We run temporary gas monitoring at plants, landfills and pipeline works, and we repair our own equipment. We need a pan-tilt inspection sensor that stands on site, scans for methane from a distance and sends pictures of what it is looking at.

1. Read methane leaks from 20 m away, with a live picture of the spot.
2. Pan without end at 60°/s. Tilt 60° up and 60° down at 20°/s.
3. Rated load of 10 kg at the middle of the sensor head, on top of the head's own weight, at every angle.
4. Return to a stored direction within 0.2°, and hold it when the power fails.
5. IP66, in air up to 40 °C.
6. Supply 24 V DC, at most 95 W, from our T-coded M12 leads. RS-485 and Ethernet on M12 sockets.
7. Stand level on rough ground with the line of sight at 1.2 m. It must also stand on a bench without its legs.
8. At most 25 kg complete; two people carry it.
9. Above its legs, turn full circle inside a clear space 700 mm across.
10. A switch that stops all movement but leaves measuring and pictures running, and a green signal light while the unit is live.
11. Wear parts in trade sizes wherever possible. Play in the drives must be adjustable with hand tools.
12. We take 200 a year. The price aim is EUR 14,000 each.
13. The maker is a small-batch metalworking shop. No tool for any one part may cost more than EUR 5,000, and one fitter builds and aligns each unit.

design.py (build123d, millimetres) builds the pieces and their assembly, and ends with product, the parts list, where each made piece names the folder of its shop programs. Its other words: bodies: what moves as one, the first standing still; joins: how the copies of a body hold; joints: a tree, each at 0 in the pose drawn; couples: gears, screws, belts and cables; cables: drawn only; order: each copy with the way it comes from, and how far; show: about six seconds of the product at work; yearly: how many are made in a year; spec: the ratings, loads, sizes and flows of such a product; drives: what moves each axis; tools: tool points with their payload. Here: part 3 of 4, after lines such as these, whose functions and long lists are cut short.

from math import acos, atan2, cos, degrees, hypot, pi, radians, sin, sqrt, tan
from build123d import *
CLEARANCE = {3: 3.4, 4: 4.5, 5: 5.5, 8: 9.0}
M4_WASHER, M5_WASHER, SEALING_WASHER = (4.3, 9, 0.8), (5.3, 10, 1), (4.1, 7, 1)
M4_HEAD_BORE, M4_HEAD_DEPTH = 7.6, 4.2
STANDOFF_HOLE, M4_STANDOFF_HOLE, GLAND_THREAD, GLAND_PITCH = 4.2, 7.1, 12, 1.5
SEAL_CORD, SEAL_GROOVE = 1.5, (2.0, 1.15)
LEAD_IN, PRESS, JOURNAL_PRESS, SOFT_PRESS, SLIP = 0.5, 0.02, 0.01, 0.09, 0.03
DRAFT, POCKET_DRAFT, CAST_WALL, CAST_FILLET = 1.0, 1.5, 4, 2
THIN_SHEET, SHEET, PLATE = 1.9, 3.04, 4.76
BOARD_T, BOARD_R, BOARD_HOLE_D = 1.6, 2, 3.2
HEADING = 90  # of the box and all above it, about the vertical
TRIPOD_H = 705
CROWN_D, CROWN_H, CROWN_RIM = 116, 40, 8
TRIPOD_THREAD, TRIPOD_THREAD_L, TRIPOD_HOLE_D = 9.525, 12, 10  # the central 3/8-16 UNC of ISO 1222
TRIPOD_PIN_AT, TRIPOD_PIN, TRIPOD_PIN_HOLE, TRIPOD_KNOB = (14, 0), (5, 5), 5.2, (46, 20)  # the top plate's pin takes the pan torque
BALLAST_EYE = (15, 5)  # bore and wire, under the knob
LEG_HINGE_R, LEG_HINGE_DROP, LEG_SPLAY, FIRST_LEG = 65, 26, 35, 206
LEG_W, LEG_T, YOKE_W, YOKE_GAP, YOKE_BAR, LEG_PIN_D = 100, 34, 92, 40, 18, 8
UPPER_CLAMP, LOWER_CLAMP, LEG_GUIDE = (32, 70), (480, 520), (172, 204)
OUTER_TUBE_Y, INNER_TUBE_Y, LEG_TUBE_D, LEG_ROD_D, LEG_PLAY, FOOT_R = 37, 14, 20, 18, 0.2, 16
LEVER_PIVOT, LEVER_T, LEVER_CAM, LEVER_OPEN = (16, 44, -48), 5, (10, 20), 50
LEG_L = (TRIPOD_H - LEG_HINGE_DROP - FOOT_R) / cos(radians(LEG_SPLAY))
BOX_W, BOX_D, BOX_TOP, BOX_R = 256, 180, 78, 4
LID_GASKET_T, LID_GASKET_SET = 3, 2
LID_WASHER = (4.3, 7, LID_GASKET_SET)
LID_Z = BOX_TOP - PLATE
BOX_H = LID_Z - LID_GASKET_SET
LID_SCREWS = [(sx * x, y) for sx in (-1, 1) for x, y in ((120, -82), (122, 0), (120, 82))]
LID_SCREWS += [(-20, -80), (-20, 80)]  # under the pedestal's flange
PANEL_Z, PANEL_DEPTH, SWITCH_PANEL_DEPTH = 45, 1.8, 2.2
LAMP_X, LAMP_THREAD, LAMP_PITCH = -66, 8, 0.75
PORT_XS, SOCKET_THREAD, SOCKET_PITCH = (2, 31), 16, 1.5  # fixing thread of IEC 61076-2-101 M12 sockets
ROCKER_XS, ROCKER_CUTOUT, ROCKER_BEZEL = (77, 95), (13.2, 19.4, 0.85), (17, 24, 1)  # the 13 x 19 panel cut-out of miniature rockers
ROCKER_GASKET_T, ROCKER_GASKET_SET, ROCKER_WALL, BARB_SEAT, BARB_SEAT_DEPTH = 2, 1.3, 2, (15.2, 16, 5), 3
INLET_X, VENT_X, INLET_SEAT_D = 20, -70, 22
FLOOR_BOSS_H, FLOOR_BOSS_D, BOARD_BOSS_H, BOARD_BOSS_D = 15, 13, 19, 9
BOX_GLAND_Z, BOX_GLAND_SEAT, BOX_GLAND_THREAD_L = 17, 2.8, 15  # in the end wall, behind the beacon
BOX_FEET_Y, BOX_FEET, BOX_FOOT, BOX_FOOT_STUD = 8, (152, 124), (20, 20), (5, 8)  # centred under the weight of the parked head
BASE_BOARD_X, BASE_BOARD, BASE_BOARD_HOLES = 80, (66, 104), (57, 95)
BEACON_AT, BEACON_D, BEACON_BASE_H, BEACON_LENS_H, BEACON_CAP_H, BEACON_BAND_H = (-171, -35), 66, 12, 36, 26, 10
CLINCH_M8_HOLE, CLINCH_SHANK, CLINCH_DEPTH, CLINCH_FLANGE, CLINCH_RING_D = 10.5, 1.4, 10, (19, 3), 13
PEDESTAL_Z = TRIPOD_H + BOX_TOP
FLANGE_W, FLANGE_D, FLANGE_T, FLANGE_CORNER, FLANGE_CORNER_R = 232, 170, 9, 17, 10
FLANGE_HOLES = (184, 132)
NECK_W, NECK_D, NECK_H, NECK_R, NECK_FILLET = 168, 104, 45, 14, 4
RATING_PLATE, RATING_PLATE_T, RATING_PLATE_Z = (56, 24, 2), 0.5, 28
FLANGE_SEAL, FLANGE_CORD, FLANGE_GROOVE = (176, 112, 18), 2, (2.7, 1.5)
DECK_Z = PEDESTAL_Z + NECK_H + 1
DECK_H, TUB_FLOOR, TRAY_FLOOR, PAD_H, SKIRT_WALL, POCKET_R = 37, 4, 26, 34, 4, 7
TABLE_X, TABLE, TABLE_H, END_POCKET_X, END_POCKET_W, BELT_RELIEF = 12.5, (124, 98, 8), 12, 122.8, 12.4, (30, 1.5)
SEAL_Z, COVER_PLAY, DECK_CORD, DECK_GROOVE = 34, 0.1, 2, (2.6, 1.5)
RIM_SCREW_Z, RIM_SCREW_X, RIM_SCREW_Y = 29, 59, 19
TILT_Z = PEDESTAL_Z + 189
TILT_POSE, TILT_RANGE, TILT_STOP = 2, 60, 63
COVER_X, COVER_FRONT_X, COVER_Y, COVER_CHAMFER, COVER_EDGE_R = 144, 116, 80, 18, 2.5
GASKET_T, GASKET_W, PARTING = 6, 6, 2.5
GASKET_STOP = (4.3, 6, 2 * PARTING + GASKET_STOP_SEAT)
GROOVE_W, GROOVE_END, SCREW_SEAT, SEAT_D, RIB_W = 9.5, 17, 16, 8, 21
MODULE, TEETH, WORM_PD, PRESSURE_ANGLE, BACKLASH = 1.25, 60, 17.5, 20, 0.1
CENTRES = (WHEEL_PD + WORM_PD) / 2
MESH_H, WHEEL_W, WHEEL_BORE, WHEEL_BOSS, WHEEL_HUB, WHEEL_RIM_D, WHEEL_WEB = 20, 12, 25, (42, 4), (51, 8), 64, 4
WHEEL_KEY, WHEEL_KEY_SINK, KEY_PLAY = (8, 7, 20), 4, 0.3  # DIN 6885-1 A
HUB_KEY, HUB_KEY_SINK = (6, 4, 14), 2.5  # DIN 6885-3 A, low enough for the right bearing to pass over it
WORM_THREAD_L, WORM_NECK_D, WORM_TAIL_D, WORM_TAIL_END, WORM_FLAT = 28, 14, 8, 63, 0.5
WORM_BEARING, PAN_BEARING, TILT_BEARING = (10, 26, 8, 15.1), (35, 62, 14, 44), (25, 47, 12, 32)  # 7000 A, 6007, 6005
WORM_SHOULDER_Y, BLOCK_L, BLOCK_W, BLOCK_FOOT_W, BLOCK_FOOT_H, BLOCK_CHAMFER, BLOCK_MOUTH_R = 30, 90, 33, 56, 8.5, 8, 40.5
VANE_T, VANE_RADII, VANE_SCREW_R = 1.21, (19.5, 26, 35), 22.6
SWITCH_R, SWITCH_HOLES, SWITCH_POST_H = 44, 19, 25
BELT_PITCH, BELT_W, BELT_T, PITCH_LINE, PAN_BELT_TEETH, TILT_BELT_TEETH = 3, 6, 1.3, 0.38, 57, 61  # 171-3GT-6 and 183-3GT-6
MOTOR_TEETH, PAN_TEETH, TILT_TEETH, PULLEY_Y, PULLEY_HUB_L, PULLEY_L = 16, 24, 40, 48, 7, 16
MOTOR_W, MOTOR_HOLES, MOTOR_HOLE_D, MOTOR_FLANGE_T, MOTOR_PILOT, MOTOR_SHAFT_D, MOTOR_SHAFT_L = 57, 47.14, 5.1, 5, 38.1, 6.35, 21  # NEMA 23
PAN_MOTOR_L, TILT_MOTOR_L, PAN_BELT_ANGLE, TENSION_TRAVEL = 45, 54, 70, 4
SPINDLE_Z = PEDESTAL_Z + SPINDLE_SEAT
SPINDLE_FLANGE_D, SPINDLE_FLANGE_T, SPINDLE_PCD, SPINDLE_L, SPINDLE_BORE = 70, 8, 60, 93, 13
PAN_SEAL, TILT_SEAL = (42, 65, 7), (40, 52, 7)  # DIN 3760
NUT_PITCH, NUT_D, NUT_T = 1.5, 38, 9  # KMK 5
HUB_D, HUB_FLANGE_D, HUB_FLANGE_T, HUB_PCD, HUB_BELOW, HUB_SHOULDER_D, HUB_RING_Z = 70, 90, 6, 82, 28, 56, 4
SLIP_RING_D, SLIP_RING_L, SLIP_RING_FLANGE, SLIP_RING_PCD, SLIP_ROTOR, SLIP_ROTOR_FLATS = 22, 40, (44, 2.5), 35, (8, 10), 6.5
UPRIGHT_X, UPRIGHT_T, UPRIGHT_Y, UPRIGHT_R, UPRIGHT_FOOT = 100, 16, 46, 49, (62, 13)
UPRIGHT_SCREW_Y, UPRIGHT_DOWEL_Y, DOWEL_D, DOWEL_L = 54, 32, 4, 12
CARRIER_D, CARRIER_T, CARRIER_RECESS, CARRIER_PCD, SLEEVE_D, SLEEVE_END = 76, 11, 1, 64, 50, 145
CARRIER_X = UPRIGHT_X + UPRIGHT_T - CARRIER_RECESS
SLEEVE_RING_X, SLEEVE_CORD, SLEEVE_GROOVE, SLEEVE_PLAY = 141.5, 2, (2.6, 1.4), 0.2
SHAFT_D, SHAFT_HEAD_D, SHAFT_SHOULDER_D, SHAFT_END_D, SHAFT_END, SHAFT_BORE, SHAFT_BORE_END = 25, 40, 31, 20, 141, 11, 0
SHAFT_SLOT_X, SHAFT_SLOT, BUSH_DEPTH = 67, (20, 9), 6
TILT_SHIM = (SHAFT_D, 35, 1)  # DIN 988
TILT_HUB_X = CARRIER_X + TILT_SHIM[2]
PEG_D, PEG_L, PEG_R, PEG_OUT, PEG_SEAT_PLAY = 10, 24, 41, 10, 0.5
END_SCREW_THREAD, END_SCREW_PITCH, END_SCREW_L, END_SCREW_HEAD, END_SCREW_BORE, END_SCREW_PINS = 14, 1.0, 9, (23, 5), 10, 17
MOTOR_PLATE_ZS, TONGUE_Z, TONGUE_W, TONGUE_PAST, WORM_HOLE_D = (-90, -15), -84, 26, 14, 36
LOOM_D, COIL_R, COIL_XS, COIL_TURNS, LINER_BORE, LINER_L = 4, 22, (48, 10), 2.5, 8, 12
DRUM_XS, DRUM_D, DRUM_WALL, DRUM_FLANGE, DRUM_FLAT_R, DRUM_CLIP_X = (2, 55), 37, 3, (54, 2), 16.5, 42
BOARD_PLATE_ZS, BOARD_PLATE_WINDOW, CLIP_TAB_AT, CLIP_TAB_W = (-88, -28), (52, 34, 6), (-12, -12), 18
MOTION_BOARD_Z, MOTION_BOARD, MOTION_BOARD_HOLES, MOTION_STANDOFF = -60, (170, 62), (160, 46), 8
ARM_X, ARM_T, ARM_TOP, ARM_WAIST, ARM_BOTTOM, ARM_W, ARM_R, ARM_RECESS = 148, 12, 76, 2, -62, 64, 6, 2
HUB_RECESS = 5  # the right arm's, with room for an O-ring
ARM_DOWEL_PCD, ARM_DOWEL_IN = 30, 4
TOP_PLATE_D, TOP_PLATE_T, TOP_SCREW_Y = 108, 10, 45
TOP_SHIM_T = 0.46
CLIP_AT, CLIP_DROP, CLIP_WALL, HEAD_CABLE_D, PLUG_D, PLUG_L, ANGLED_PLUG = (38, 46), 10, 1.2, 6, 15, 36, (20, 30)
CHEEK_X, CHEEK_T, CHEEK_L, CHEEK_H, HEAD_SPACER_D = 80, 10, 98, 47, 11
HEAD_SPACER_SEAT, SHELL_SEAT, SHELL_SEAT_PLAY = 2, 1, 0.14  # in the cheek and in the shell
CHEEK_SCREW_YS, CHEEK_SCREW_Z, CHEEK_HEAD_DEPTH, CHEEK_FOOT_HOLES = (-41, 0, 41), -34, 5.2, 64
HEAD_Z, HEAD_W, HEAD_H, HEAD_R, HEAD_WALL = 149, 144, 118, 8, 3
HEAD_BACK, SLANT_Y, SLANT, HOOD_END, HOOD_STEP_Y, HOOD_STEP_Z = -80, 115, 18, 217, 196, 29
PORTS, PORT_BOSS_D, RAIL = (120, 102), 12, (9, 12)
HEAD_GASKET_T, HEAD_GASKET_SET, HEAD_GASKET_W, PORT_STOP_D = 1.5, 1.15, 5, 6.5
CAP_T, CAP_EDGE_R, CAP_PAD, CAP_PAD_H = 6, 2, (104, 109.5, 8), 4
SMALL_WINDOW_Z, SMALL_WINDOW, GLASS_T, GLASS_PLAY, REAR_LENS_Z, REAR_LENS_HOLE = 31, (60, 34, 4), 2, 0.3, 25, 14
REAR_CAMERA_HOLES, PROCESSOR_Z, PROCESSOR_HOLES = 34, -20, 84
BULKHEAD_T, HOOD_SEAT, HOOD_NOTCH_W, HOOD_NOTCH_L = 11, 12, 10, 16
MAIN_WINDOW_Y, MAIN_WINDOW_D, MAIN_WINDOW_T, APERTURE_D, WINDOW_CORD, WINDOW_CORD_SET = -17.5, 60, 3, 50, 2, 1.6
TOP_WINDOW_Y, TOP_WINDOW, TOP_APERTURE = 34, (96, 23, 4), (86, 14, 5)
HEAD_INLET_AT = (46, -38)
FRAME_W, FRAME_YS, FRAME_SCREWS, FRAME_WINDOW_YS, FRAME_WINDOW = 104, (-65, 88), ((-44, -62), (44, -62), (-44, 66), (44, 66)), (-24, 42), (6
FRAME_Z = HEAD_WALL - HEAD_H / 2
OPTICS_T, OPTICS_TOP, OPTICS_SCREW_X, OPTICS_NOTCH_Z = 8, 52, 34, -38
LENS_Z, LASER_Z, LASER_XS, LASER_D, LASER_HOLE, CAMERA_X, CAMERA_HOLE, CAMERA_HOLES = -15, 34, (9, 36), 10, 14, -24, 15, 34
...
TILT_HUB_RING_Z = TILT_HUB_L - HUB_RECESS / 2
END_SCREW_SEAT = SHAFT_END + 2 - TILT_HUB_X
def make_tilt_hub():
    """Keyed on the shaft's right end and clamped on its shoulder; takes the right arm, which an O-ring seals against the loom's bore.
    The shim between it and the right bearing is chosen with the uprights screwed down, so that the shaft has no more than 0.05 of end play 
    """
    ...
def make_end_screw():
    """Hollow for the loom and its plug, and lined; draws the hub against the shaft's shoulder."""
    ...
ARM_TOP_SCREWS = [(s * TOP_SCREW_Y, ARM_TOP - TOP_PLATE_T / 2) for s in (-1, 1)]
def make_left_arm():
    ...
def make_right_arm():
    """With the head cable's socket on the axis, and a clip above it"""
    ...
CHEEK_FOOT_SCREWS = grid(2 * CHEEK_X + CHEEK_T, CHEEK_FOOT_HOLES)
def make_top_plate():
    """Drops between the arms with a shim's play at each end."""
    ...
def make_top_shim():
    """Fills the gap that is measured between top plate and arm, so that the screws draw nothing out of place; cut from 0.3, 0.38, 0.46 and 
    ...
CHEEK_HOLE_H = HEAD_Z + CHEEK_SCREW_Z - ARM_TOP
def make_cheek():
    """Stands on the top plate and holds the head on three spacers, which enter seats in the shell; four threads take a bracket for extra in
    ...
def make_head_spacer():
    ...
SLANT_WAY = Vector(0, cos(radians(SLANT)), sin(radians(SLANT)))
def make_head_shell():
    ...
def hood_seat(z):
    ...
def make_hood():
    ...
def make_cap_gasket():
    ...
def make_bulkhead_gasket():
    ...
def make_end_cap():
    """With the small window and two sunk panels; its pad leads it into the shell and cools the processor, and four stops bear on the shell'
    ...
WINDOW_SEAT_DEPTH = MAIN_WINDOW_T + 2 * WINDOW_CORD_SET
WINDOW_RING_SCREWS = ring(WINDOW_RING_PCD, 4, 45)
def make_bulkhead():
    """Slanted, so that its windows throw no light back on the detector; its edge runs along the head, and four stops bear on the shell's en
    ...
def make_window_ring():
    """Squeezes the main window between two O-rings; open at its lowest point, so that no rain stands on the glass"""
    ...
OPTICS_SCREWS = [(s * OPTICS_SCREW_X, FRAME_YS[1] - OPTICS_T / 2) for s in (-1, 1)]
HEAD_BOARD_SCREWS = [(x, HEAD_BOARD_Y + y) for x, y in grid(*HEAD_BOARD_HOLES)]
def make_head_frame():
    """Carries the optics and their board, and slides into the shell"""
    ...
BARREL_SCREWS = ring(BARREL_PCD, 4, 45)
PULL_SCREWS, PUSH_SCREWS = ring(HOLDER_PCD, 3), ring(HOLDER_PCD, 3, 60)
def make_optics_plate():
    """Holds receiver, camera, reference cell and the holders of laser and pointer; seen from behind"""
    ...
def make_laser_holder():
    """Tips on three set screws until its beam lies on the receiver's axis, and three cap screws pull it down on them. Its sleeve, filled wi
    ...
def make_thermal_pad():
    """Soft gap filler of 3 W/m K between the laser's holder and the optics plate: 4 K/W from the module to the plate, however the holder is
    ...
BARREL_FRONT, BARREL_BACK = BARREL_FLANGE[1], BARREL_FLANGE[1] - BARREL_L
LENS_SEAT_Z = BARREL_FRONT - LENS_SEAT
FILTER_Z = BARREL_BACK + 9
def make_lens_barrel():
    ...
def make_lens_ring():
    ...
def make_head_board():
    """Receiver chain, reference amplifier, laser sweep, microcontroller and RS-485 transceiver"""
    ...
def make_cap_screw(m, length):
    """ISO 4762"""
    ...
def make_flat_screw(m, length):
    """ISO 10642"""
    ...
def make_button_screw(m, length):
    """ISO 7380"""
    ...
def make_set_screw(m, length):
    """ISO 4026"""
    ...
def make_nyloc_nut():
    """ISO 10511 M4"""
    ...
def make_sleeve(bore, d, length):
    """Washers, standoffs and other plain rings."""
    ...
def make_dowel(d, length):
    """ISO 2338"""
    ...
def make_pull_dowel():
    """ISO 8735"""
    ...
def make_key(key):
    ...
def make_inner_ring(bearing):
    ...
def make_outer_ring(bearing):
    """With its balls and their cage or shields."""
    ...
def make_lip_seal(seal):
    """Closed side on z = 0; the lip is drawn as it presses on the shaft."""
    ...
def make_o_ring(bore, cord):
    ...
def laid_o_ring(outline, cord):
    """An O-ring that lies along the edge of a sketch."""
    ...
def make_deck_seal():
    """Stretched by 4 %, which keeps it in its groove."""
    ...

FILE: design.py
def make_flange_seal():
    return laid_o_ring(flange_seal_line(), FLANGE_CORD)


def make_lock_nut():
    with BuildPart() as nut:
        revolve(half_section([(WHEEL_BORE, 0), (34, 0), (NUT_D, 2), (NUT_D, NUT_T, 0.5), (WHEEL_BORE, NUT_T)]), Axis.Z)
        with PolarLocations(NUT_D / 2, 4):
            Box(4, 5, NUT_T, align=UP, mode=Mode.SUBTRACT)
    return nut.part


def make_clinch_nut():
    """Its end is closed, and an O-ring in its flange seals it against the lid."""
    shank, (d, t), (width, depth) = CLINCH_M8_HOLE + SOFT_PRESS, CLINCH_FLANGE, SEAL_GROOVE
    inner, outer = (CLINCH_RING_D + SEAL_CORD + s * width for s in (-1, 1))
    return turned([(8, -CLINCH_SHANK), (shank, -CLINCH_SHANK), (shank, 0), (inner, 0), (inner, depth), (outer, depth), (outer, 0), (d, 0), (d, t), (12, t),
                   (12, CLINCH_DEPTH + 2, 0.5), (0, CLINCH_DEPTH + 2), (0, CLINCH_DEPTH), (8, CLINCH_DEPTH)])


def make_box_foot():
    (d, h), (m, length) = BOX_FOOT, BOX_FOOT_STUD
    return turned([(0, -length), (m, -length, 0.6), (m, 0), (d, 0), (d, h, 1), (0, h)])


def make_switch_post():
    with BuildPart() as post:
        with BuildSketch():
            RegularPolygon(5.5 / 2, 6, major_radius=False)
        extrude(amount=SWITCH_POST_H)
        Cylinder(1.5, 5.5, align=DOWN)
        holes([(0, 0, SWITCH_POST_H)], Z, 3, 8)
    return post.part


def make_gland():
    """Its long thread lines the whole hole through the box's boss."""
    with BuildPart() as gland:
        revolve(half_section([(6.5, -BOX_GLAND_THREAD_L), (12, -BOX_GLAND_THREAD_L), (12, 5.5), (16.7, 5.5), (16.7, 16), (15.9, 17.1), (12, 22), (6.5, 22)]), Axis.Z)
        with BuildSketch():
            RegularPolygon(7.5, 6, major_radius=False)
            Circle(6, mode=Mode.SUBTRACT)
        extrude(amount=3.5)
    return gland.part


# ---------------------------------------------------------------- bought units

LEGS = [Rot(Z=FIRST_LEG + 120 * k) * Pos(LEG_HINGE_R, 0, -LEG_HINGE_DROP) * Rot(Y=-LEG_SPLAY) for k in range(3)]


def make_tripod():
    """The crown, with its top plate on z = 0; a nose on each lug stops its leg at the full splay."""
    with BuildPart() as crown:
        revolve(half_section([(0, -CROWN_H), (60, -CROWN_H), (94, -14), (94, -CROWN_RIM), (CROWN_D, -CROWN_RIM, 0.3), (CROWN_D, 0, 1), (0, 0)]), Axis.Z)
        with PolarLocations(LEG_HINGE_R, 3, FIRST_LEG):
            with Locations((0, 0, -LEG_HINGE_DROP)):
                Cylinder(13, YOKE_GAP - LEG_PLAY, rotation=(90, 0, 0))
                Box(34, YOKE_GAP - LEG_PLAY, 26, align=(Align.MAX, Align.CENTER, Align.CENTER))
        with Locations(*LEGS):
            Box(13, YOKE_GAP - LEG_PLAY, YOKE_BAR, align=(Align.MIN, Align.CENTER, Align.MAX))
            Cylinder(LEG_PIN_D / 2, YOKE_W, rotation=(90, 0, 0))
        holes([(0, 0, 0)], Z, TRIPOD_HOLE_D, CROWN_H)
        with Locations(TRIPOD_PIN_AT):
            add(turned([(0, 0), (TRIPOD_PIN[0], 0), (*TRIPOD_PIN, LEAD_IN), (0, TRIPOD_PIN[1])]))
    return crown.part


def leg_block(span, w, t):
    """A fitting between two distances from the leg's hinge."""
    with BuildSketch(Plane.XY.offset(-span[0])) as outline:
        RectangleRounded(t, w, t / 2 - 4)
    extrude(outline.sketch, span[0] - span[1])


def leg_tubes(y, d, start, end, mode=Mode.ADD):
    with Locations((0, -y, -start), (0, y, -start)):
        Cylinder(d / 2, end - start, align=DOWN, mode=mode)


def make_tripod_leg():
    """Hangs from its hinge along -Z, its outside toward +X: yoke, upper clamp, outer tubes, locking rods and lower clamp."""
    with BuildPart() as leg:
        Cylinder(14, YOKE_W, rotation=(90, 0, 0))
        leg_block((0, UPPER_CLAMP[0] + 2), YOKE_W, 28)
        Box(60, YOKE_GAP, 2 * YOKE_BAR, mode=Mode.SUBTRACT)
        Cylinder((LEG_PIN_D + LEG_PLAY) / 2, YOKE_W, rotation=(90, 0, 0), mode=Mode.SUBTRACT)
        for span in (UPPER_CLAMP, LOWER_CLAMP):
            leg_block(span, LEG_W, LEG_T)
        leg_tubes(INNER_TUBE_Y, LEG_TUBE_D + LEG_PLAY, *LOWER_CLAMP, Mode.SUBTRACT)
        leg_tubes(OUTER_TUBE_Y, LEG_TUBE_D, UPPER_CLAMP[1], LOWER_CLAMP[0])
        leg_tubes(INNER_TUBE_Y, LEG_ROD_D, UPPER_CLAMP[1], LOWER_CLAMP[1])
        with Locations(LEVER_PIVOT):
            Cylinder((LEVER_CAM[0] + LEG_PLAY) / 2, LEVER_CAM[1] + LEG_PLAY, mode=Mode.SUBTRACT)
    return leg.part


def make_lower_leg():
    """Guide, two tubes and foot; it slides over the locking rods and through the lower clamp."""
    with BuildPart() as leg:
        leg_block(LEG_GUIDE, 52, 28)
        leg_tubes(INNER_TUBE_Y, LEG_TUBE_D, LEG_GUIDE[1], LEG_L - 60)
        leg_tubes(INNER_TUBE_Y, LEG_ROD_D + LEG_PLAY, LEG_GUIDE[0], LEG_L - 62, Mode.SUBTRACT)
        leg_block((LEG_L - 62, LEG_L - 30), 56, 30)
        with Locations((0, 0, -LEG_L)):
            Cylinder(8, 32, align=UP)
            Sphere(FOOT_R)
    return leg.part

def make_leg_lever():
    """Lies on the upper clamp; pulled outward, its cam frees the lower leg."""
    with BuildPart() as lever:
        with BuildSketch(Plane.YZ.offset(LEG_T / 2)) as outline:
            Polygon((-28, -33), (52, -33), (52, -58), (42, -68), (-32, -68), (-32, -58), (6, -56), (28, -43), (-28, -42), align=None)
            fillet(outline.vertices(), 1.5)
        extrude(amount=LEVER_T)
        with Locations(LEVER_PIVOT):
            Cylinder(LEVER_CAM[0] / 2, LEVER_CAM[1])
    return lever.part


def make_tripod_screw():
    """The tie-down, with a fluted knob and an eye for ballast."""
    (d, h), (bore, wire) = TRIPOD_KNOB, BALLAST_EYE
    with BuildPart() as screw:
        revolve(half_section([(0, -CROWN_H - TRIPOD_THREAD_L), (TRIPOD_THREAD, -CROWN_H - TRIPOD_THREAD_L, 1), (TRIPOD_THREAD, 0), (d / 2, 0), (d / 2, h / 3), (d, h / 2), (d, h, 1.5), (0, h)]), Axis.Z)
        with PolarLocations(0.6 * d, 6):
            Cylinder(d / 5, h, align=UP, mode=Mode.SUBTRACT)
        with Locations((0, 0, h + 0.4 * bore)):
            Torus((bore + wire) / 2, wire / 2, rotation=(90, 0, 0))
    return screw.part


def make_rating_plate():
    with BuildPart() as plate:
        with BuildSketch():
            RectangleRounded(*RATING_PLATE)
        extrude(amount=RATING_PLATE_T)
    return plate.part


def make_beacon_base():
    with BuildPart() as base:
        revolve(half_section([(0, 0), (BEACON_D - 6, 0), (BEACON_D - 2, 4), (BEACON_D - 2, BEACON_BASE_H), (0, BEACON_BASE_H)]), Axis.Z)
        holes(level(BEACON_SCREWS, 0), -Z, 4, 9)
    return base.part


def make_beacon_lens():
    return turned([(BEACON_D - 6, 0), (BEACON_D, 0, 1), (BEACON_D, BEACON_LENS_H, 1), (BEACON_D - 6, BEACON_LENS_H)])


def make_beacon_cap():
    """A collar over the lens, and above a seam the lid."""
    with BuildPart() as cap:
        revolve(half_section([(0, 0), (BEACON_D, 0, 0.5), (BEACON_D, BEACON_BAND_H, 0.5), (BEACON_D - 3, BEACON_BAND_H), (BEACON_D - 3, BEACON_BAND_H + 0.8),
                              (BEACON_D - 1, BEACON_BAND_H + 0.8), (BEACON_D - 1, BEACON_CAP_H), (0, BEACON_CAP_H)]), Axis.Z)
        fillet(cap.edges().sort_by(Axis.Z)[-1], 2.5)
    return cap.part


def make_panel_socket():
    """The plug screws into its M12 x 1 bore."""
    with BuildPart() as socket:
        revolve(half_section([(0, -14), (9, -14), (9, -10), (SOCKET_THREAD, -10), (SOCKET_THREAD, 0), (19, 0), (19, 2, 0.5), (12, 2), (12, -7), (8, -7), (8, 1.8), (0, 1.8)]), Axis.Z)
        holes(level(ring(5, 4, 45), 1.8), Z, 1.2, 5)
    return socket.part


def make_power_inlet():
    return turned([(0, -14), (9, -14), (9, -10), (SOCKET_THREAD, -10), (SOCKET_THREAD, 0), (19, 0), (19, 4, 0.6), (12, 4), (12, 14, 0.5), (8.5, 14), (8.5, 4), (0, 4)])


def make_arm_plug():
    """Angled; its coupling screws into the arm's socket, and its cable leaves toward +Y."""
    height, reach = ANGLED_PLUG
    with BuildPart() as plug:
        revolve(half_section([(8.2, -6), (12, -6, 0.4), (12, 2), (PLUG_D, 2, 0.5), (PLUG_D, height + PLUG_D / 2, 2), (0, height + PLUG_D / 2), (0, 2), (8.2, 2)]), Axis.Z)
        with Locations(*facing([(0, 0, height)], Y)):
            Cone(PLUG_D / 2 - 1, HEAD_CABLE_D / 2 + 1.5, reach, align=UP)
    return plug.part


def make_head_plug():
    """Straight; its coupling nut screws onto the head's inlet."""
    return turned([(12, 4), (PLUG_D, 4, 0.5), (PLUG_D, 16, 0.5), (PLUG_D - 1, 16), (PLUG_D - 1, PLUG_L - 8), (HEAD_CABLE_D + 3, PLUG_L + 4), (0, PLUG_L + 4), (0, 14), (12, 14)])


def make_vent():
    with BuildPart() as vent:
        revolve(half_section([(5, -6), (GLAND_THREAD, -6), (GLAND_THREAD, 0), (15.6, 0), (15.6, 6, 1), (0, 6), (0, 3), (5, 3)]), Axis.Z)
        with BuildSketch():
            RegularPolygon(8, 6, major_radius=False)
            Circle(GLAND_THREAD / 2, mode=Mode.SUBTRACT)
        extrude(amount=2.5)
    return vent.part


def make_status_lamp():
    return turned([(0, -14), (6, -14), (6, -8), (LAMP_THREAD, -8), (LAMP_THREAD, 0), (10, 0), (10, 1.5, 0.5), (5, 1.5), (3, 2.6), (0, 3)])


def make_rocker():
    """Case and rocker as one piece"""
    w, h, r = ROCKER_CUTOUT
    catch = -ROCKER_WALL - ROCKER_GASKET_SET
    with BuildPart() as rocker:
        with BuildSketch():
            RectangleRounded(w - 0.2, h - 0.2, r)
        extrude(amount=-13)
        with BuildSketch(Plane.XZ):
            Polygon((-w / 2 - 0.4, catch), (1 - w / 2, -10), (w / 2 - 1, -10), (w / 2 + 0.4, catch), align=None)
        extrude(amount=3, both=True)
        with BuildSketch():
            RectangleRounded(*ROCKER_BEZEL)
        extrude(amount=2)
        with BuildSketch(Plane.YZ):
            Polygon((-8, 2), (8, 2), (8, 2.6), (0, 3), (-8, 5), align=None)
        extrude(amount=5, both=True)
        with Locations((0, -3.5, -13), (0, 3.5, -13)):
            Box(4.8, 0.8, 5, align=DOWN)
    return rocker.part


def make_rocker_gasket():
    with BuildPart() as gasket:
        with BuildSketch():
            RectangleRounded(*ROCKER_BEZEL)
            RectangleRounded(*ROCKER_CUTOUT, mode=Mode.SUBTRACT)
        extrude(amount=ROCKER_GASKET_T)
    return gasket.part


def make_slip_ring():
    with BuildPart() as capsule:
        Cylinder(SLIP_RING_FLANGE[0] / 2, SLIP_RING_FLANGE[1], align=DOWN)
        Cylinder(SLIP_RING_D / 2, SLIP_RING_L, align=UP)
        holes([(0, 0, SLIP_RING_L)], Z, SLIP_ROTOR[0] + 0.1, SLIP_RING_L - 4)
        holes(level(ring(SLIP_RING_PCD, 3), 0), Z, CLEARANCE[3], SLIP_RING_FLANGE[1])
    return capsule.part


def make_slip_ring_rotor():
    d, length = SLIP_ROTOR
    with BuildPart() as rotor:
        revolve(half_section([(0, 4), (d, 4), (d, SLIP_RING_L + length, 0.3), (0, SLIP_RING_L + length)]), Axis.Z)
        with Locations(*level(ring(SLIP_ROTOR_FLATS + d, 2), SLIP_RING_L + 1)):
            Box(d, d, length, align=UP, mode=Mode.SUBTRACT)
    return rotor.part


def make_home_switch():
    """Its slot opens toward +Y."""
    with BuildPart() as switch:
        Box(SWITCH_HOLES + 7, 7, 3, align=UP)
        with Locations((0, -0.5, 0)):
            Box(12, 8, 16, align=UP)
        with Locations((0, 9, 3), (0, 9, 12)):
            Box(7, 14, 4, align=UP)
        holes(level(ring(SWITCH_HOLES, 2), 3), Z, CLEARANCE[3], 3)
    return switch.part


def make_motor(length):
    """The stator, with its face on z = 0 and its socket at the back; behind the flange its corners are scalloped for the screws."""
    with BuildPart() as motor:
        for top, bottom, corner in ((0, -MOTOR_FLANGE_T, 3), (-MOTOR_FLANGE_T, -length, 8)):
            with BuildSketch(Plane.XY.offset(top)) as outline:
                Rectangle(MOTOR_W, MOTOR_W)
                chamfer(outline.vertices(), corner)
            extrude(amount=bottom - top)
        Cylinder(MOTOR_PILOT / 2, 1.6, align=UP)
        with Locations((0, 0, -length)):
            Box(14, 7, 4, align=DOWN)
        holes([(0, 0, 1.6)], Z, MOTOR_SHAFT_D + 0.1, length - 2)
        holes([(0, 0, -10)], Z, 36.4, length - 20)
        holes(level(MOTOR_SCREWS, -length), -Z, 10, length - MOTOR_FLANGE_T)
        holes(level(MOTOR_SCREWS, 0), Z, MOTOR_HOLE_D, MOTOR_FLANGE_T)
    return motor.part


def make_rotor(length):
    with BuildPart() as rotor:
        revolve(half_section([(0, 4 - length), (MOTOR_SHAFT_D, 4 - length), (MOTOR_SHAFT_D, 10 - length), (36, 10 - length), (36, -10), (MOTOR_SHAFT_D, -10),
                              (MOTOR_SHAFT_D, MOTOR_SHAFT_L, 0.4), (0, MOTOR_SHAFT_L)]), Axis.Z)
        with Locations((MOTOR_SHAFT_D / 2 - WORM_FLAT, 0, 2)):
            Box(MOTOR_SHAFT_D, MOTOR_SHAFT_D, MOTOR_SHAFT_L, align=(Align.MIN, Align.CENTER, Align.MIN), mode=Mode.SUBTRACT)
    return rotor.part


def pulley_d(teeth):
    return teeth * BELT_PITCH / pi - 2 * PITCH_LINE


PULLEY_HUB_D, PULLEY_SCREW_Z = 18, 4.5


def make_pulley(teeth, bore, flanges=2):
    """3GT, with a set screw on +X. Those on the worms have no outer flange, so that the belts slip on from the end; the motors' pulleys guide the belts."""
    with BuildPart() as pulley:
        Cylinder(PULLEY_HUB_D / 2, PULLEY_HUB_L, align=UP)
        with Locations(*[(0, 0, z) for z in (PULLEY_HUB_L, PULLEY_L - 1)[:flanges]]):
            Cylinder(pulley_d(teeth) / 2 + 2, 1, align=UP)
        with BuildSketch(Plane.XY.offset(PULLEY_HUB_L + 1)):
            Circle(pulley_d(teeth) / 2)
            with PolarLocations(pulley_d(teeth) / 2 - 0.3, teeth):
                Circle(0.92, mode=Mode.SUBTRACT)
        extrude(amount=PULLEY_L - PULLEY_HUB_L - 2)
        holes([(0, 0, PULLEY_L)], Z, bore, PULLEY_L)
        holes([(PULLEY_HUB_D / 2, 0, PULLEY_SCREW_Z)], X, 3, PULLEY_HUB_D / 2)
    return pulley.part


def make_belt(teeth, belt_teeth):
    """From the worm's pulley at the origin to the motor's on +X; its teeth are left off"""
    def loop(out):
        big, small, c = pulley_d(teeth) / 2 + out, pulley_d(MOTOR_TEETH) / 2 + out, belt_centres(teeth, belt_teeth)
        u = (big - small) / c
        v = sqrt(1 - u * u)
        with BuildSketch() as face:
            with BuildLine():
                ThreePointArc((big * u, big * v), (-big, 0), (big * u, -big * v))
                Line((big * u, -big * v), (c + small * u, -small * v))
                ThreePointArc((c + small * u, -small * v), (c + small, 0), (c + small * u, small * v))
                Line((c + small * u, small * v), (big * u, big * v))
            make_face()
        return face.sketch

    with BuildPart() as belt:
        extrude(loop(BELT_T), BELT_W / 2, both=True)
        extrude(loop(0), BELT_W / 2, both=True, mode=Mode.SUBTRACT)
    return belt.part


def make_cable_bush():
    """Split oval grommet that lines the shaft's slot; z = 0 is its inner end."""
    length, width = SHAFT_SLOT
    with BuildPart() as bush:
        with BuildSketch():
            SlotOverall(length + 0.4, width + 0.4)
        extrude(amount=BUSH_DEPTH)
        with BuildSketch(Plane.XY.offset(BUSH_DEPTH)):
            SlotOverall(length + 3, width + 3)
        extrude(amount=1.5)
        with BuildSketch():
            SlotOverall(length - 3, width - 3)
        extrude(amount=SHAFT_D, mode=Mode.SUBTRACT)
    return bush.part


def make_cable_clip(d):
    with BuildPart() as clip:
        with BuildSketch(Plane.YZ):
            with Locations((-CLIP_DROP, d / 2 + CLIP_WALL)):
                Circle(d / 2 + CLIP_WALL)
            with Locations((-CLIP_DROP, 0)):
                Rectangle(CLIP_DROP + 5, 2, align=(Align.MIN, Align.MIN))
            with Locations((-CLIP_DROP, d / 2 + CLIP_WALL)):
                Circle(d / 2 + 0.1, mode=Mode.SUBTRACT)
        extrude(amount=4.5, both=True)
        holes([(0, 0, 2)], Z, CLEARANCE[4], 2)
    return clip.part


def make_pane(size):
    with BuildPart() as pane:
        with BuildSketch():
            RectangleRounded(*size)
        extrude(amount=GLASS_T)
    return pane.part


def make_main_window():
    return turned([(0, 0), (MAIN_WINDOW_D, 0), (MAIN_WINDOW_D, MAIN_WINDOW_T), (0, MAIN_WINDOW_T)])


def make_lens():
    with BuildPart() as lens:
        with BuildSketch(Plane.XZ):
            with BuildLine():
                rim = LENS_D / 2 - 2.5
                Polyline((0, LENS_EDGE + 8), (0, 0), (LENS_D / 2, 0), (LENS_D / 2, LENS_EDGE), (rim, LENS_EDGE))
                TangentArc((0, LENS_EDGE + 8), (rim, LENS_EDGE), tangent=(1, 0))
            make_face()
        revolve(axis=Axis.Z)
    return lens.part


def make_filter():
    return turned([(0, 0), (FILTER_D, 0), (FILTER_D, FILTER_T), (0, FILTER_T)])


def make_photodiode():
    return turned([(0, -4), (3, -4), (3, -0.6), (9.2, -0.6), (9.2, 0), (DIODE_D, 0), (DIODE_D, 4.5, 0.4), (0, 4.5)])


def make_laser(length):
    return turned([(0, -length), (LASER_D, -length, 0.5), (LASER_D, 8, 0.5), (6, 8), (6, 6), (0, 6)])


def make_module(size, ears, lens=None):
    """A cased module that stands on z = 0 by two ears; a camera's lens points to -Z."""
    with BuildPart() as module:
        Box(*size, align=UP)
        Box(ears + 8, 10, 2, align=UP)
        holes(level(ring(ears, 2), 2), Z, CLEARANCE[3], 2)
        if lens:
            Cylinder(lens[0] / 2, lens[1], align=DOWN)
            holes([(0, 0, -lens[1])], -Z, lens[0] - 4, 1)
    return module.part


def make_desiccant():
    with BuildPart() as pack:
        Box(14, 34, 14, align=UP)
        fillet(pack.edges().group_by(Axis.Z)[-1], 3)
    return pack.part


# ---------------------------------------------------------------- places

def place(origin, x_dir, z_dir):
    return Plane(origin=origin, x_dir=x_dir, z_dir=z_dir).location


def on(frames, points, way):
    """Places at points of each frame, looking along way."""
    return [frame * at for frame in frames for at in facing(points, way)]


def copies(shape, places):
    return [at * shape for at in places]


SIDES = (-1, 1)
BOX, PEDESTAL, SPINDLE_AT, DECK, BODY = (Rot(Z=HEADING) * Pos(Z=z) for z in (TRIPOD_H, PEDESTAL_Z, SPINDLE_Z, DECK_Z, TILT_Z))
STAND = [BOX * leg for leg in LEGS]
BEACON = BOX * Pos(*BEACON_AT)
BASE_BOARD_AT = BOX * Pos(BASE_BOARD_X, 0, BOARD_BOSS_H)
FRONT_PANEL, SWITCH_FIELD = (BOX * place((0, -y, PANEL_Z), X, -Y) for y in (PANEL_Y, SWITCH_PANEL_Y))
INLET, VENT = (BOX * place((x, PANEL_Y, PANEL_Z), X, Y) for x in (INLET_X, VENT_X))
ROCKERS = [SWITCH_FIELD * Pos(x, 0, ROCKER_GASKET_SET) for x in ROCKER_XS]
BOX_GLAND = BOX * place(BOX_GLAND_AT, Y, -X)
CLINCH_NUTS = on([BOX], level(grid(*FLANGE_HOLES), LID_Z), -Z)
NECK_END = PEDESTAL * place((-NECK_W / 2 - 1, 0, FLANGE_T), -Y, -X) * Rot(X=-POCKET_DRAFT)

TILT = BODY * Rot(X=TILT_POSE)
AXLE = TILT * place((0, 0, 0), -Z, X)
UPRIGHTS = [BODY * place((s * UPRIGHT_X, 0, 0), s * Y, s * X) for s in SIDES]
CARRIERS = [at * Pos(Z=CARRIER_X - UPRIGHT_X) for at in UPRIGHTS]
TILT_BEARINGS = [at * Pos(Z=-TILT_BEARING[2]) for at in CARRIERS]
DRIVES = [DECK * Pos(Z=TABLE_H), BODY * place((-UPRIGHT_X, 0, 0), -Z, X)]
WHEELS = [drive * Rot(Z=turn) * Pos(Z=MESH_H) for drive, turn in zip(DRIVES, (0, TILT_POSE))]
WORMS = [drive * place((CENTRES, 0, MESH_H), X, Y) * Rot(Z=-TEETH * turn) for drive, turn in zip(DRIVES, (0, TILT_POSE))]
WORM_PULLEYS = [at * Pos(Z=PULLEY_Y) for at in WORMS]
BLOCKS = [drive * Pos(CENTRES) for drive in DRIVES]
WORM_BEARINGS = [at * Rot(Z=turn) * place((0, WORM_SHOULDER_Y, MESH_H), X, Y) for at in BLOCKS for turn in (0, 180)]
SWITCHES = [drive * Pos(0, -SWITCH_R, SWITCH_POST_H) for drive in DRIVES]
MOTORS = [BODY * place((x, UPRIGHT_Y, z), X, Y) for x, z in MOTOR_AXES]
MOTOR_PULLEYS = [at * Pos(Z=PULLEY_Y - UPRIGHT_Y) for at in MOTORS]
BELTS = [BODY * place((x, PULLEY_Y + (PULLEY_HUB_L + PULLEY_L) / 2, z), X, -Y) * Rot(Z=angle) for (x, z), angle in zip(WORM_AXES, BELT_ANGLES)]
MOTOR_PLATE, BOARD_PLATE = BODY * place((0, TONGUE_AXIS, 0), X, -Y), BODY * place((0, -UPRIGHT_Y, 0), X, -Y)
MOTION_BOARD_AT = BOARD_PLATE * Pos(0, MOTION_BOARD_Z, MOTION_STANDOFF)
INNER_CLIP = BOARD_PLATE * Pos(*CLIP_TAB_AT, MOTION_STANDOFF) * Rot(Z=-90)
TUBE = BODY * Pos(Z=TONGUE_Z + SHEET / 2)
STOP_ARM = AXLE * Pos(Z=STOP_ARM_X)
DRUM_CLIP = TILT * place((DRUM_CLIP_X, -DRUM_FLAT_R, 0), Z, -Y)
END_SCREW_AT = AXLE * Pos(Z=TILT_HUB_X + END_SCREW_SEAT)
COVERS = [BODY, BODY * Rot(Z=180)]
GASKETS = [at * place((0, GASKET_T / 2, 0), X, -Y) for at in COVERS]

ARMS = [TILT * place((s * ARM_X, 0, 0), s * Y, s * X) for s in SIDES]
ARM_SOCKET, ARM_CLIP = ARMS[1] * Pos(Z=ARM_T), ARMS[1] * Pos(*CLIP_AT, ARM_T) * Rot(Z=180)
TOP_PLATE = TILT * Pos(Z=ARM_TOP - TOP_PLATE_T)
CHEEKS = [TILT * place((s * CHEEK_X, 0, ARM_TOP), s * Y, s * X) for s in SIDES]
HEAD = TILT * Pos(Z=HEAD_Z)
END_CAP = HEAD * place((0, HEAD_BACK - HEAD_GASKET_SET, 0), X, -Y)
BULKHEAD = HEAD * place((0, SLANT_Y + HEAD_GASKET_SET / SLANT_WAY.Y, 0), -X, SLANT_WAY)
MAIN_WINDOW = BULKHEAD * Pos(0, MAIN_WINDOW_Y, BULKHEAD_T)
HEAD_INLET = BULKHEAD * Pos(*HEAD_INLET_AT, BULKHEAD_T)
FRAME = HEAD * Pos(Z=FRAME_Z)
OPTICS = HEAD * place((0, FRAME_YS[1], 0), X, -Y)
BARREL_AT = HEAD * place((0, FRAME_YS[1], LENS_Z), X, Y)
LASERS = [HEAD * place((x, FRAME_YS[1], LASER_Z), X, Y) for x in LASER_XS]
HOLDERS = [at * Pos(Z=HOLDER_GAP) for at in LASERS]
CAMERA, CELL = OPTICS * Pos(CAMERA_X, LASER_Z, OPTICS_T), OPTICS * Pos(*CELL_AT, OPTICS_T) * Rot(Z=90)
REAR_CAMERA, PROCESSOR = (END_CAP * place((0, z, -CAP_PAD_H), X, -Z) for z in (REAR_LENS_Z, PROCESSOR_Z))
HEAD_BOARD_AT = FRAME * Pos(0, HEAD_BOARD_Y, HEAD_STANDOFF)
LASER_L, POINTER_L, CAMERA_SIZE, REAR_CAMERA_SIZE, PROCESSOR_SIZE = 40, 26, (26, 30, 22), (26, 26, 14), (74, 44, 14)

if __name__ == "__main__":
    assembly = Compound(children=[
        BOX * make_tripod(),  # Tripod-1
        *copies(make_tripod_leg(), STAND),  # Tripod leg
        *copies(make_lower_leg(), STAND),  # Lower leg
        *copies(make_leg_lever(), STAND),  # Leg lever
        BOX * make_base_box(),  # Base box-1
        BOX * place((0, 0, -CROWN_H), X, -Z) * make_tripod_screw(),  # Tripod screw-1
        BASE_BOARD_AT * make_base_board(),  # Base board-1
        *copies(make_cap_screw(3, 6), on([BASE_BOARD_AT], level(grid(*BASE_BOARD_HOLES), BOARD_T), Z)),  # Base board screw
        FRONT_PANEL * Pos(LAMP_X) * make_status_lamp(),  # Status lamp-1
        *copies(make_panel_socket(), [FRONT_PANEL * Pos(x) for x in PORT_XS]),  # Data socket
        *copies(make_rocker(), ROCKERS),  # Rocker switch
        *copies(make_rocker_gasket(), [at * Pos(Z=-(ROCKER_GASKET_SET + ROCKER_GASKET_T) / 2) for at in ROCKERS]),  # Rocker gasket
        INLET * make_power_inlet(),  # Power inlet-1
        VENT * make_vent(),  # Vent-1
        BOX_GLAND * make_gland(),  # Cable gland-1
        *copies(make_box_foot(), on([BOX], level(FOOT_STUDS, 0), -Z)),  # Box foot
        BEACON * Pos(Z=-PLATE) * make_beacon_bracket(),  # Beacon bracket-1
        BEACON * make_beacon_base(),  # Beacon base-1
        BEACON * Pos(Z=BEACON_BASE_H) * make_beacon_lens(),  # Beacon lens-1
        BEACON * Pos(Z=BEACON_BASE_H + BEACON_LENS_H) * make_beacon_cap(),  # Beacon cap-1
        *copies(make_button_screw(4, 12), on([BEACON], level(BEACON_SCREWS, -PLATE), -Z) + on([BOX], level(BRACKET_SCREWS, -PLATE), -Z)),  # Beacon screw
        BOX * Pos(Z=(BOX_H + LID_Z - LID_GASKET_T) / 2) * make_lid_gasket(),  # Lid gasket-1
        *copies(make_sleeve(*LID_WASHER), on([BOX], level(LID_SCREWS, BOX_H), Z)),  # Lid washer
        BOX * Pos(Z=LID_Z) * make_box_lid(),  # Box lid-1
        *copies(make_clinch_nut(), CLINCH_NUTS),  # Clinch nut
        *copies(make_o_ring(CLINCH_RING_D, SEAL_CORD), [at * Pos(Z=SEAL_GROOVE[1] / 2) for at in CLINCH_NUTS]),  # Nut O-ring
        *copies(make_flat_screw(4, 16), on([BOX], level(LID_SCREWS, BOX_TOP), Z)),  # Lid screw

        PEDESTAL * make_pedestal(),  # Pedestal-1
        NECK_END * Pos(Y=RATING_PLATE_Z - FLANGE_T) * make_rating_plate(),  # Rating plate-1
        PEDESTAL * Pos(Z=FLANGE_GROOVE[1] / 2) * make_flange_seal(),  # Flange seal-1
        *copies(make_flat_screw(8, 20), on([PEDESTAL], level(grid(*FLANGE_HOLES), FLANGE_T), Z)),  # Flange screw
        SPINDLE_AT * make_pan_spindle(),  # Pan spindle-1
        *copies(make_flat_screw(5, 16), on([PEDESTAL], level(ring(SPINDLE_PCD, 4, 45), 0), -Z)),  # Spindle screw
        SPINDLE_AT * make_slip_ring(),  # Slip ring-1
        SPINDLE_AT * make_slip_ring_rotor(),  # Slip ring rotor-1
        *copies(make_cap_screw(3, 8), on([SPINDLE_AT], level(ring(SLIP_RING_PCD, 3), -SLIP_RING_FLANGE[1]), -Z)),  # Slip ring screw
        DECK * make_pan_hub(),  # Pan hub-1
        *copies(make_inner_ring(PAN_BEARING), [Pos(Z=z) for z in PAN_BEARING_ZS]),  # Pan bearing inner
        *copies(make_outer_ring(PAN_BEARING), [Pos(Z=z) for z in PAN_BEARING_ZS]),  # Pan bearing outer
        Pos(Z=PAN_BEARING_ZS[0] + PAN_BEARING[2]) * make_bearing_spacer(),  # Bearing spacer-1
        DECK * Pos(Z=-HUB_BELOW) * make_lip_seal(PAN_SEAL),  # Pan seal-1
        DECK * make_deck(),  # Deck-1
        DECK * Pos(Z=HUB_RING_Z) * make_o_ring(HUB_D - SEAL_GROOVE[1] - SEAL_CORD, SEAL_CORD),  # Hub O-ring-1
        *copies(make_cap_screw(4, 12), on([DECK], level(ring(HUB_PCD, 4), -HUB_FLANGE_T), -Z)),  # Hub screw
        DECK * Pos(Z=SEAL_Z) * make_deck_seal(),  # Deck seal-1
        *copies(make_dowel(DOWEL_D, DOWEL_L), on([DECK], level(UPRIGHT_DOWELS, PAD_H - DOWEL_L / 2), Z)),  # Dowel
        WHEELS[0] * Pos(Z=WHEEL_TOP) * make_lock_nut(),  # Lock nut-1

        *copies(make_worm_wheel(), WHEELS),  # Worm wheel
        *copies(make_key(WHEEL_KEY), [at * Pos(WHEEL_BORE / 2 - WHEEL_KEY_SINK, 0, WHEEL_KEY_Z) for at in WHEELS]),  # Wheel key
        *copies(make_set_screw(4, 8), on(WHEELS, [(WHEEL_KEYWAY_TO - KEY_PLAY + 8, 0, WHEEL_SET_SCREW_Z)], X)),  # Wheel set screw
        *copies(make_vane(), [at * Pos(Z=WHEEL_TOP) for at in WHEELS]),  # Vane
        *copies(make_button_screw(3, 6), on(WHEELS, level(VANE_SCREWS, WHEEL_TOP + VANE_T), Z)),  # Vane screw
        *copies(make_switch_post(), on(DRIVES, level(SWITCH_SCREWS, 0), Z)),  # Switch post
        *copies(make_home_switch(), SWITCHES),  # Home switch
        *copies(make_cap_screw(3, 8), on(DRIVES, level(SWITCH_SCREWS, SWITCH_POST_H + 3), Z)),  # Switch screw
        *copies(make_worm(), WORMS),  # Worm
        *copies(make_worm_block(), BLOCKS),  # Worm block
        *copies(make_inner_ring(WORM_BEARING), WORM_BEARINGS),  # Worm bearing inner
        *copies(make_outer_ring(WORM_BEARING), WORM_BEARINGS),  # Worm bearing outer
        *copies(make_preload_cup(), [at * Pos(Z=WORM_BEARING[2]) for at in WORM_BEARINGS]),  # Preload cup
        *copies(make_sleeve(*M5_WASHER), on(DRIVES, level(BLOCK_SCREWS, BLOCK_FOOT_H), Z)),  # Block washer
        *copies(make_cap_screw(5, 16), on(DRIVES, level(BLOCK_SCREWS, BLOCK_FOOT_H + M5_WASHER[2]), Z)),  # Block screw
        *copies(make_pull_dowel(), on(DRIVES, [(*BLOCK_PIVOT, -BLOCK_DOWEL_IN)], Z)),  # Block dowel
        WORM_PULLEYS[0] * make_pulley(PAN_TEETH, WORM_TAIL_D, flanges=1),  # Pan pulley-1
        WORM_PULLEYS[1] * make_pulley(TILT_TEETH, WORM_TAIL_D, flanges=1),  # Tilt pulley-1
        *copies(make_pulley(MOTOR_TEETH, MOTOR_SHAFT_D), MOTOR_PULLEYS),  # Motor pulley
        *copies(make_set_screw(3, 5), on(WORM_PULLEYS, [(WORM_TAIL_D / 2 - WORM_FLAT + 5, 0, PULLEY_SCREW_Z)], X)
                + on(MOTOR_PULLEYS, [(MOTOR_SHAFT_D / 2 - WORM_FLAT + 5, 0, PULLEY_SCREW_Z)], X)),  # Pulley set screw

        BELTS[0] * make_belt(*PAN_BELT),  # Pan belt-1
        BELTS[1] * make_belt(*TILT_BELT),  # Tilt belt-1
        MOTORS[0] * make_motor(PAN_MOTOR_L),  # Pan motor-1
        MOTORS[0] * make_rotor(PAN_MOTOR_L),  # Pan rotor-1
        MOTORS[1] * make_motor(TILT_MOTOR_L),  # Tilt motor-1
        MOTORS[1] * make_rotor(TILT_MOTOR_L),  # Tilt rotor-1
        *copies(make_sleeve(*M4_WASHER), on(MOTORS, level(MOTOR_SCREWS, SHEET), Z)),  # Motor washer
        *copies(make_cap_screw(4, 16), on(MOTORS, level(MOTOR_SCREWS, -MOTOR_FLANGE_T), -Z)),  # Motor screw
        *copies(make_nyloc_nut(), on(MOTORS, level(MOTOR_SCREWS, SHEET + M4_WASHER[2]), Z)),  # Motor nut
        MOTOR_PLATE * make_motor_plate(),  # Motor plate-1
        BOARD_PLATE * make_board_plate(),  # Board plate-1
        *copies(make_cap_screw(4, 10), on([MOTOR_PLATE], level(PLATE_SCREWS, 0), -Z) + on([BOARD_PLATE], level(PLATE_SCREWS, THIN_SHEET), Z)),  # Plate screw
        TUBE * make_lead_tube(),  # Lead tube-1
        *copies(make_sleeve(3, STANDOFF_HOLE, MOTION_STANDOFF), on([MOTION_BOARD_AT], level(MOTION_BOARD_SCREWS, -MOTION_STANDOFF), Z)),  # Motion standoff
        MOTION_BOARD_AT * make_motion_board(),  # Motion board-1
        *copies(make_cap_screw(3, 6), on([MOTION_BOARD_AT], level(MOTION_BOARD_SCREWS, BOARD_T), Z)),  # Motion board screw
        INNER_CLIP * Pos(Z=-MOTION_STANDOFF) * make_sleeve(4, M4_STANDOFF_HOLE, MOTION_STANDOFF),  # Clip standoff-1
        *copies(make_cable_clip(LOOM_D), [INNER_CLIP, DRUM_CLIP]),  # Loom clip

        *copies(make_upright(), UPRIGHTS),  # Upright
        *copies(make_cap_screw(5, 20), on([DECK], level(UPRIGHT_SCREWS, PAD_H + UPRIGHT_FOOT[1]), Z)),  # Upright screw
        *copies(make_inner_ring(TILT_BEARING), TILT_BEARINGS),  # Tilt bearing inner
        *copies(make_outer_ring(TILT_BEARING), TILT_BEARINGS),  # Tilt bearing outer
        *copies(make_seal_carrier(), CARRIERS),  # Seal carrier
        *copies(make_flat_screw(4, 20), on(CARRIERS, level(ring(CARRIER_PCD, 4, 45), CARRIER_T), Z)),  # Carrier screw
        *copies(make_lip_seal(TILT_SEAL), on(CARRIERS, [(0, 0, TILT_SEAL_SEAT)], -Z)),  # Tilt seal
        *copies(make_o_ring(47, SLEEVE_CORD), [at * Pos(Z=SLEEVE_RING_Z) for at in CARRIERS]),  # Sleeve O-ring
        *copies(make_dowel(PEG_D, PEG_L), on(UPRIGHTS[1:], level(STOP_PEGS, -PEG_OUT), Z)),  # Stop peg
        AXLE * make_tilt_shaft(),  # Tilt shaft-1
        AXLE * Pos(Z=TILT_BEARING[2] - CARRIER_X) * make_wheel_spacer(),  # Wheel spacer-1
        AXLE * make_loom_drum(),  # Loom drum-1
        AXLE * Pos(SHAFT_D / 2 - WHEEL_KEY_SINK, 0, STOP_KEY_X) * make_key(WHEEL_KEY),  # Stop key-1
        STOP_ARM * make_stop_arm(),  # Stop arm-1
        STOP_ARM * place((WHEEL_KEYWAY_TO - KEY_PLAY + 5, 0, WHEEL_KEY[2] / 2), Y, X) * make_set_screw(4, 5),  # Stop set screw-1
        AXLE * Pos(SHAFT_END_D / 2 - HUB_KEY_SINK, 0, HUB_KEY_X) * make_key(HUB_KEY),  # Hub key-1
        AXLE * Pos(Z=CARRIER_X) * make_sleeve(*TILT_SHIM),  # Tilt shim-1
        AXLE * Pos(Z=TILT_HUB_X) * make_tilt_hub(),  # Tilt hub-1
        AXLE * Pos(Z=TILT_HUB_X + TILT_HUB_RING_Z) * make_o_ring(SHAFT_HEAD_D - SEAL_GROOVE[1] - SEAL_CORD, SEAL_CORD),  # Arm O-ring-1
        END_SCREW_AT * make_end_screw(),  # End screw-1
        END_SCREW_AT * Pos(Z=-END_SCREW_L) * make_sleeve(LINER_BORE, END_SCREW_BORE + SOFT_PRESS, LINER_L),  # Loom liner-1
        AXLE * place((0, SHAFT_D / 2 - BUSH_DEPTH, SHAFT_SLOT_X), Z, Y) * make_cable_bush(),  # Cable bush-1
        *copies(make_dowel(DOWEL_D, DOWEL_L), [at for arm_at, recess in zip(ARMS, (ARM_RECESS, HUB_RECESS)) for at in on([arm_at], level(ARM_DOWELS, recess + ARM_DOWEL_IN), -Z)]),  # Arm dowel

        COVERS[0] * make_front_cover(),  # Front cover-1
        COVERS[1] * make_rear_cover(),  # Rear cover-1
        GASKETS[0] * make_arch_gasket(),  # Arch gasket-1
        *copies(make_side_gasket(), GASKETS),  # Side gasket
        *copies(make_sleeve(*GASKET_STOP), on([BODY], [(x, -PARTING, z) for x, z in COVER_SCREWS], Y)),  # Gasket stop
        *copies(make_cap_screw(4, 30), on([BODY], [(x, -SCREW_SEAT, z) for x, z in COVER_SCREWS], -Y)),  # Cover screw
        *copies(make_flat_screw(4, 10), on(COVERS, [(s * RIM_SCREW_X, -COVER_Y, RIM_SCREW_AT) for s in SIDES], -Y)
                + [at for s in SIDES for at in on([BODY], [(s * COVER_SIDE_X, y * RIM_SCREW_Y, RIM_SCREW_AT) for y in SIDES], s * X)]),  # Rim screw

        ARMS[0] * make_left_arm(),  # Left arm-1
        ARMS[1] * make_right_arm(),  # Right arm-1
        *copies(make_sleeve(*SEALING_WASHER), on(ARMS[1:], level(HUB_SCREWS, ARM_T), Z) + on([FRAME], level(FRAME_SCREWS, -HEAD_WALL), -Z)),  # Sealing washer
        *copies(make_cap_screw(4, 20), on(ARMS[:1], level(HEAD_END_SCREWS, ARM_T), Z)),  # Left arm screw
        *copies(make_cap_screw(4, 16), on(ARMS[1:], level(HUB_SCREWS, ARM_T + SEALING_WASHER[2]), Z)),  # Right arm screw
        TOP_PLATE * make_top_plate(),  # Top plate-1
        *copies(make_top_shim(), [at * Pos(0, ARM_TOP - TOP_PLATE_T / 2, ARM_RECESS - TOP_SHIM_T) for at in ARMS]),  # Top shim
        *copies(make_cap_screw(4, 16), on(ARMS, level(ARM_TOP_SCREWS, ARM_T - M4_HEAD_DEPTH), Z)),  # Top plate screw
        *copies(make_cheek(), CHEEKS),  # Cheek
        *copies(make_flat_screw(5, 20), on([TOP_PLATE], level(CHEEK_FOOT_SCREWS, 0), -Z)),  # Cheek screw
        *copies(make_head_spacer(), on(CHEEKS, [(y, CHEEK_HOLE_H, HEAD_SPACER_SEAT) for y in CHEEK_SCREW_YS], -Z)),  # Head spacer
        *copies(make_cap_screw(4, 20), on(CHEEKS, [(y, CHEEK_HOLE_H, CHEEK_T - CHEEK_HEAD_DEPTH) for y in CHEEK_SCREW_YS], Z)),  # Head screw
        ARM_SOCKET * make_panel_socket(),  # Arm socket-1
        ARM_SOCKET * make_arm_plug(),  # Arm plug-1
        ARM_CLIP * make_cable_clip(HEAD_CABLE_D),  # Cable clip-1
        *copies(make_button_screw(4, 10), [at * Pos(Z=2) for at in (ARM_CLIP, INNER_CLIP, DRUM_CLIP)]),  # Clip screw

        HEAD * make_head_shell(),  # Head shell-1
        END_CAP * make_end_cap(),  # End cap-1
        END_CAP * Pos(Z=-(HEAD_GASKET_SET + HEAD_GASKET_T) / 2) * make_cap_gasket(),  # Cap gasket-1
        *copies(make_cap_screw(4, 14), on([END_CAP], level(grid(*PORTS), CAP_T - M4_HEAD_DEPTH + 0.2), Z)),  # Cap screw
        END_CAP * Pos(0, SMALL_WINDOW_Z, CAP_T - GLASS_T - 0.2) * make_pane(SMALL_WINDOW),  # Small window-1
        REAR_CAMERA * make_module(REAR_CAMERA_SIZE, REAR_CAMERA_HOLES, (12, 7)),  # Rear camera-1
        PROCESSOR * make_module(PROCESSOR_SIZE, PROCESSOR_HOLES),  # Processor-1
        CAMERA * make_module(CAMERA_SIZE, CAMERA_HOLES, (14, 18)),  # Camera-1
        CELL * make_module(CELL_SIZE, CELL_HOLES),  # Reference cell-1
        *copies(make_button_screw(3, 5), [at for frame, ears in ((REAR_CAMERA, REAR_CAMERA_HOLES), (PROCESSOR, PROCESSOR_HOLES), (CAMERA, CAMERA_HOLES), (CELL, CELL_HOLES))
                                          for at in on([frame], level(ring(ears, 2), 2), Z)]),  # Module screw
        BULKHEAD * make_bulkhead(),  # Bulkhead-1
        HEAD * place((0, SLANT_Y + HEAD_GASKET_SET / SLANT_WAY.Y / 2, 0), -X, SLANT_WAY) * Pos(Z=-HEAD_GASKET_T / 2) * make_bulkhead_gasket(),  # Bulkhead gasket-1
        MAIN_WINDOW * Pos(Z=-WINDOW_CORD_SET - MAIN_WINDOW_T) * make_main_window(),  # Main window-1
        *copies(make_o_ring(MAIN_WINDOW_D - 2 * WINDOW_CORD, WINDOW_CORD), [MAIN_WINDOW * Pos(Z=z) for z in (WINDOW_CORD_SET / 2 - WINDOW_SEAT_DEPTH, -WINDOW_CORD_SET / 2)]),  # Window O-ring
        MAIN_WINDOW * make_window_ring(),  # Window ring-1
        *copies(make_button_screw(3, 8), on([MAIN_WINDOW], level(WINDOW_RING_SCREWS, SHEET), Z)),  # Ring screw
        BULKHEAD * Pos(0, TOP_WINDOW_Y, BULKHEAD_T - GLASS_T - 0.2) * make_pane(TOP_WINDOW),  # Laser window-1
        HEAD_INLET * make_power_inlet(),  # Head inlet-1
        HEAD_INLET * make_head_plug(),  # Head plug-1
        HEAD * make_hood(),  # Hood-1
        *copies(make_cap_screw(4, 35), on([HEAD], [(x, hood_seat(z), z) for x, z in grid(*PORTS)], Y)),  # Hood screw
        FRAME * make_head_frame(),  # Head frame-1
        *copies(make_button_screw(4, 8), on([FRAME], level(FRAME_SCREWS, -HEAD_WALL - SEALING_WASHER[2]), -Z)),  # Frame screw
        OPTICS * make_optics_plate(),  # Optics plate-1
        *copies(make_flat_screw(4, 12), on([FRAME], level(OPTICS_SCREWS, 0), -Z)),  # Optics screw
        BARREL_AT * make_lens_barrel(),  # Lens barrel-1
        *copies(make_cap_screw(3, 12), on([BARREL_AT], level(BARREL_SCREWS, BARREL_FRONT), Z)),  # Barrel screw
        BARREL_AT * Pos(Z=LENS_SEAT_Z) * make_lens(),  # Receiving lens-1
        BARREL_AT * Pos(Z=LENS_SEAT_Z + LENS_EDGE) * make_lens_ring(),  # Lens ring-1
        BARREL_AT * Pos(Z=FILTER_Z) * make_filter(),  # Filter-1
        BARREL_AT * Pos(Z=BARREL_BACK) * make_photodiode(),  # Photodiode-1
        LASERS[0] * make_laser(LASER_L),  # Laser-1
        LASERS[1] * make_laser(POINTER_L),  # Pointer-1
        *copies(make_laser_holder(), HOLDERS),  # Laser holder
        LASERS[0] * Pos(Z=(HOLDER_GAP - THERMAL_PAD_T) / 2) * make_thermal_pad(),  # Thermal pad-1
        *copies(make_set_screw(3, 8), on(HOLDERS, [(0, -LASER_D / 2 - 8, HOLDER_T / 2)], -Y)),  # Laser set screw
        *copies(make_set_screw(3, 8), on(LASERS, level(PUSH_SCREWS, 8), Z)),  # Aiming screw
        *copies(make_cap_screw(3, 12), on(HOLDERS, level(PULL_SCREWS, HOLDER_T), Z)),  # Holder screw
        *copies(make_sleeve(3, STANDOFF_HOLE, HEAD_STANDOFF), on([FRAME], level(HEAD_BOARD_SCREWS, 0), Z)),  # Head standoff
        HEAD_BOARD_AT * make_head_board(),  # Head board-1
